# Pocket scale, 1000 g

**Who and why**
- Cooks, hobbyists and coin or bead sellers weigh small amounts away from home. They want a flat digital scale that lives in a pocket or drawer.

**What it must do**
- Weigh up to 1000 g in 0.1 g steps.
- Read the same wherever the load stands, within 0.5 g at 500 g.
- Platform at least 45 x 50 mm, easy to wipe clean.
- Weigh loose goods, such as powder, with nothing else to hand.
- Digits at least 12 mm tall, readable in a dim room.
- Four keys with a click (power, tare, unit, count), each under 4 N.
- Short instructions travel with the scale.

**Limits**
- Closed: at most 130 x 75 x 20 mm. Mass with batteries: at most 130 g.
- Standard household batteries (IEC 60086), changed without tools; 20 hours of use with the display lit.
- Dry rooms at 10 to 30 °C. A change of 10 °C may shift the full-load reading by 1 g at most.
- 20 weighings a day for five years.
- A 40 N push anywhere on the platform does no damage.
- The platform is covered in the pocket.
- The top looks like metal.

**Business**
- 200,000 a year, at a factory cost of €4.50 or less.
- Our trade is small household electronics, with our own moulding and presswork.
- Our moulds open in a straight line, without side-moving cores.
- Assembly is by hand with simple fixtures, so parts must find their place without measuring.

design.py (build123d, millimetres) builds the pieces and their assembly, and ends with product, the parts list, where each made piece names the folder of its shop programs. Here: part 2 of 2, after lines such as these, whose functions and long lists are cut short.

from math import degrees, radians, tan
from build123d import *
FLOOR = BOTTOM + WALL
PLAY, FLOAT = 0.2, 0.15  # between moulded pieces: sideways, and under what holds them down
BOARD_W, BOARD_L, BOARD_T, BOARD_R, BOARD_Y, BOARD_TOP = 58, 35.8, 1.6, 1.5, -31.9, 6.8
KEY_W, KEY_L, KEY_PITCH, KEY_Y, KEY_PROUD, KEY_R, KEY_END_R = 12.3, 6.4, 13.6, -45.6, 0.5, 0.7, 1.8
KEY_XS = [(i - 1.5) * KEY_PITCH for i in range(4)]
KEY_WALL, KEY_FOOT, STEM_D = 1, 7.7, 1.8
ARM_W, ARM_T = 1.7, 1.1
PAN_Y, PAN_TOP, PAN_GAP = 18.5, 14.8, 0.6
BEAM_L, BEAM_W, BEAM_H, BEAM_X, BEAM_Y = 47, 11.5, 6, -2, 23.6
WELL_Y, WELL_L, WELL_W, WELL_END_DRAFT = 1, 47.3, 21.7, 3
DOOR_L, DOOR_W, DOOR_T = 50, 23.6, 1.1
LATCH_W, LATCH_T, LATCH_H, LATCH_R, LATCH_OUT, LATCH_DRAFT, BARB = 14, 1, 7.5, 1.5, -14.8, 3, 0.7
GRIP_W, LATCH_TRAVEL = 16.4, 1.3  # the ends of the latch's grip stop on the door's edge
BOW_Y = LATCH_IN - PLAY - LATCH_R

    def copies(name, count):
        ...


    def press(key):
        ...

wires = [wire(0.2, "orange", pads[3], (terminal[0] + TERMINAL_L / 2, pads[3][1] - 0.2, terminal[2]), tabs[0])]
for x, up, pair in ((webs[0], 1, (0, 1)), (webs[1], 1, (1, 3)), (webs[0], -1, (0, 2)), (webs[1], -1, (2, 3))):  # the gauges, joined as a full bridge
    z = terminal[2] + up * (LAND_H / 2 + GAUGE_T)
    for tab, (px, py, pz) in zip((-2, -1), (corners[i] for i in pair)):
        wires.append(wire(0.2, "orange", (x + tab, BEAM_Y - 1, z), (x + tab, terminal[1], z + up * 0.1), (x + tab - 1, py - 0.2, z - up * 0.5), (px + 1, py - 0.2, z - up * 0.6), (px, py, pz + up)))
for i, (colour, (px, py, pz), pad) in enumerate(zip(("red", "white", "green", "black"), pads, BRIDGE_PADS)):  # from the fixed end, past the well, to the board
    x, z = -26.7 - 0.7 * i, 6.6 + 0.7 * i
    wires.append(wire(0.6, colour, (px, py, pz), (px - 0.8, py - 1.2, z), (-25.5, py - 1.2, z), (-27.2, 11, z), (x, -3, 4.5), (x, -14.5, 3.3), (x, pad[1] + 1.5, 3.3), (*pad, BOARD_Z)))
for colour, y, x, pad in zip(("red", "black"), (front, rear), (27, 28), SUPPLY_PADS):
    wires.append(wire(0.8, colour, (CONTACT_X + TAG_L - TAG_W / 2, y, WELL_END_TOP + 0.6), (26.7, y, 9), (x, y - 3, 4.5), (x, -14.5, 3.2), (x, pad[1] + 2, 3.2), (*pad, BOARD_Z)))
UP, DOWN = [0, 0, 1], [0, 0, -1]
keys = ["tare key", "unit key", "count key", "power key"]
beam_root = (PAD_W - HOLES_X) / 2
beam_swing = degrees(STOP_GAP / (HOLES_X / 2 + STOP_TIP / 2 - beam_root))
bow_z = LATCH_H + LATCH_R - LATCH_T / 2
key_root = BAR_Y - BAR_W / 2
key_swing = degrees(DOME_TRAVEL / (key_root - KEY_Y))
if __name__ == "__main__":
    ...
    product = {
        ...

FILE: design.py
        "limbs": [
            {"name": "weigh", "of": "Load cell beam-1", "box": [[beam_root, -BEAM_W, -BEAM_H], [BEAM_L, BEAM_W, BEAM_H]], "at": [beam_root, 0, 0], "axis": [0, 1, 0], "range": [0, beam_swing],
             "with": ["Carrier-1", "Platform cap-1", "Beam screw-3", "Beam screw-4", "Gauge seal-1", "Span resistor-1", *copies("Strain gauge", 4)]},
            *[{"name": name, "of": "Key strip-1", "box": [[x - KEY_PITCH / 2, KEY_Y - KEY_L, BOARD_TOP], [x + KEY_PITCH / 2, key_root, PAN_TOP]],
               "at": [x, key_root, KEY_FOOT + ARM_T / 2], "axis": [1, 0, 0], "range": [0, key_swing]} for name, x in zip(keys, KEY_XS)],
            {"name": "door latch", "of": "Battery door-1", "box": [[-LATCH_W, LATCH_OUT - 1, -1], [LATCH_W, BOW_Y, 2 * LATCH_H]], "at": [0, BOW_Y, bow_z], "axis": [1, 0, 0], "range": [0, degrees(LATCH_TRAVEL / bow_z)]},
        ],
        "stops": [{"joint": "weigh", "at": beam_swing, "between": ["weigh", "Stop screw-1"]}],
        "bends": [[c, "Key strip-1"] for c in copies("Key dome", 4)],
        "cables": wires,
        "order": [
            {"group": "load cell", "steps": [
                {"put": ["Load cell beam-1"]},
                {"put": ["Strain gauge-1", "Strain gauge-2"], "from": UP, "travel": 10},
                {"put": ["Strain gauge-3", "Strain gauge-4"], "from": DOWN, "travel": 10},
                *[{"put": [c], "from": [0, -1, 0], "travel": 10} for c in ("Gauge terminal-1", "Span resistor-1")],
                {"put": ["Gauge seal-1"], "in_place": "poured"},  # once the bridge is wired and the webs are filed to even out the corners
                {"put": ["Base plate-1"], "from": DOWN, "travel": 10},  # both plates go on the jig's two pins, and the jig backs the beam
                {"put": ["Carrier-1"], "from": UP, "travel": 10},
                {"put": ["Beam screw-1", "Beam screw-2", "Stop screw-1"], "from": DOWN, "travel": 15},
                {"put": ["Beam screw-3", "Beam screw-4"], "from": UP, "travel": 15}]},
            {"group": "bridge", "steps": [{"put": ["Bridge contact-1"]}, {"put": ["Battery spring-1"], "from": [1, 0, 0], "travel": 10}]},
            {"group": "minus", "steps": [{"put": ["End contact-2"]}, {"put": ["Battery spring-2"], "from": [-1, 0, 0], "travel": 10}]},
            {"group": "board", "steps": [{"put": ["Circuit board-1"]}, {"put": copies("Key dome", 4), "from": UP, "travel": 10}]},
            {"group": "lid", "steps": [{"put": ["Lid-1"]}, {"put": ["Instruction label-1"], "from": UP, "travel": 10}]},
            {"group": "top", "steps": [
                {"put": ["Upper housing-1"]},
                {"put": ["LCD glass-1", "LCD segments-1"], "from": DOWN, "travel": 15},
                {"put": ["Key strip-1"], "from": DOWN, "travel": 15},
                {"put": ["Zebra strip-1", *copies("Glass pad", 2)], "from": DOWN, "travel": 15},
                *[{"put": [c], "from": DOWN, "travel": 15} for c in ("Diffuser film-1", "Light guide-1", "Reflector film-1")],
                {"put": ["@board"], "from": DOWN, "travel": 15},
                {"put": copies("Board screw", 4), "from": DOWN, "travel": 15}]},
            {"put": ["Lower housing-1"]},
            {"put": ["End contact-1"], "from": UP, "travel": 15},
            {"put": ["@minus"], "from": UP, "travel": 15},
            {"put": ["@bridge"], "from": UP, "travel": 15},
            {"put": ["@load cell"], "from": UP, "travel": 15},
            {"put": copies("Plate screw", 4), "from": DOWN, "travel": 15},
            {"put": ["@top"], "from": UP, "travel": 20},
            {"put": copies("Case screw", 4), "from": DOWN, "travel": 15},
            {"put": ["Platform cap-1", "Face tape-1"], "from": UP, "travel": 15},  # the cap is stuck on through a frame that fills its gap
            {"put": ["Display face-1"], "from": UP, "travel": 15},
            {"put": copies("Foot", 4), "from": DOWN, "travel": 10},
            *[{"put": [c], "from": DOWN, "travel": 20} for c in copies("AAA cell", 2)],
            {"put": ["Battery door-1"], "turn": {"at": [0, WELL_Y + DOOR_W / 2 + PLAY, FLOOR], "axis": [1, 0, 0], "angle": 20}, "from": [0, -0.94, -0.34], "travel": 40},
            {"put": ["@lid"], "from": UP, "travel": 20},
        ],
        "show": [{"move": {"lift": 40}, "seconds": 1}, *press("power key"), {"light": True, "seconds": 0.4}, *press("unit key"), {"move": {"lift": 0}, "seconds": 1}, *press("tare key"),
                 {"move": {"weigh": 0.7 * beam_swing}, "seconds": 0.8}, *press("count key"), {"move": {"weigh": 0}, "seconds": 0.8}],
        "carries": [{"on": ["Platform cap-1"], "newtons": 10}],
        "spec": {"volts": 3, "watts": 0.09, "grams": 125},
    }
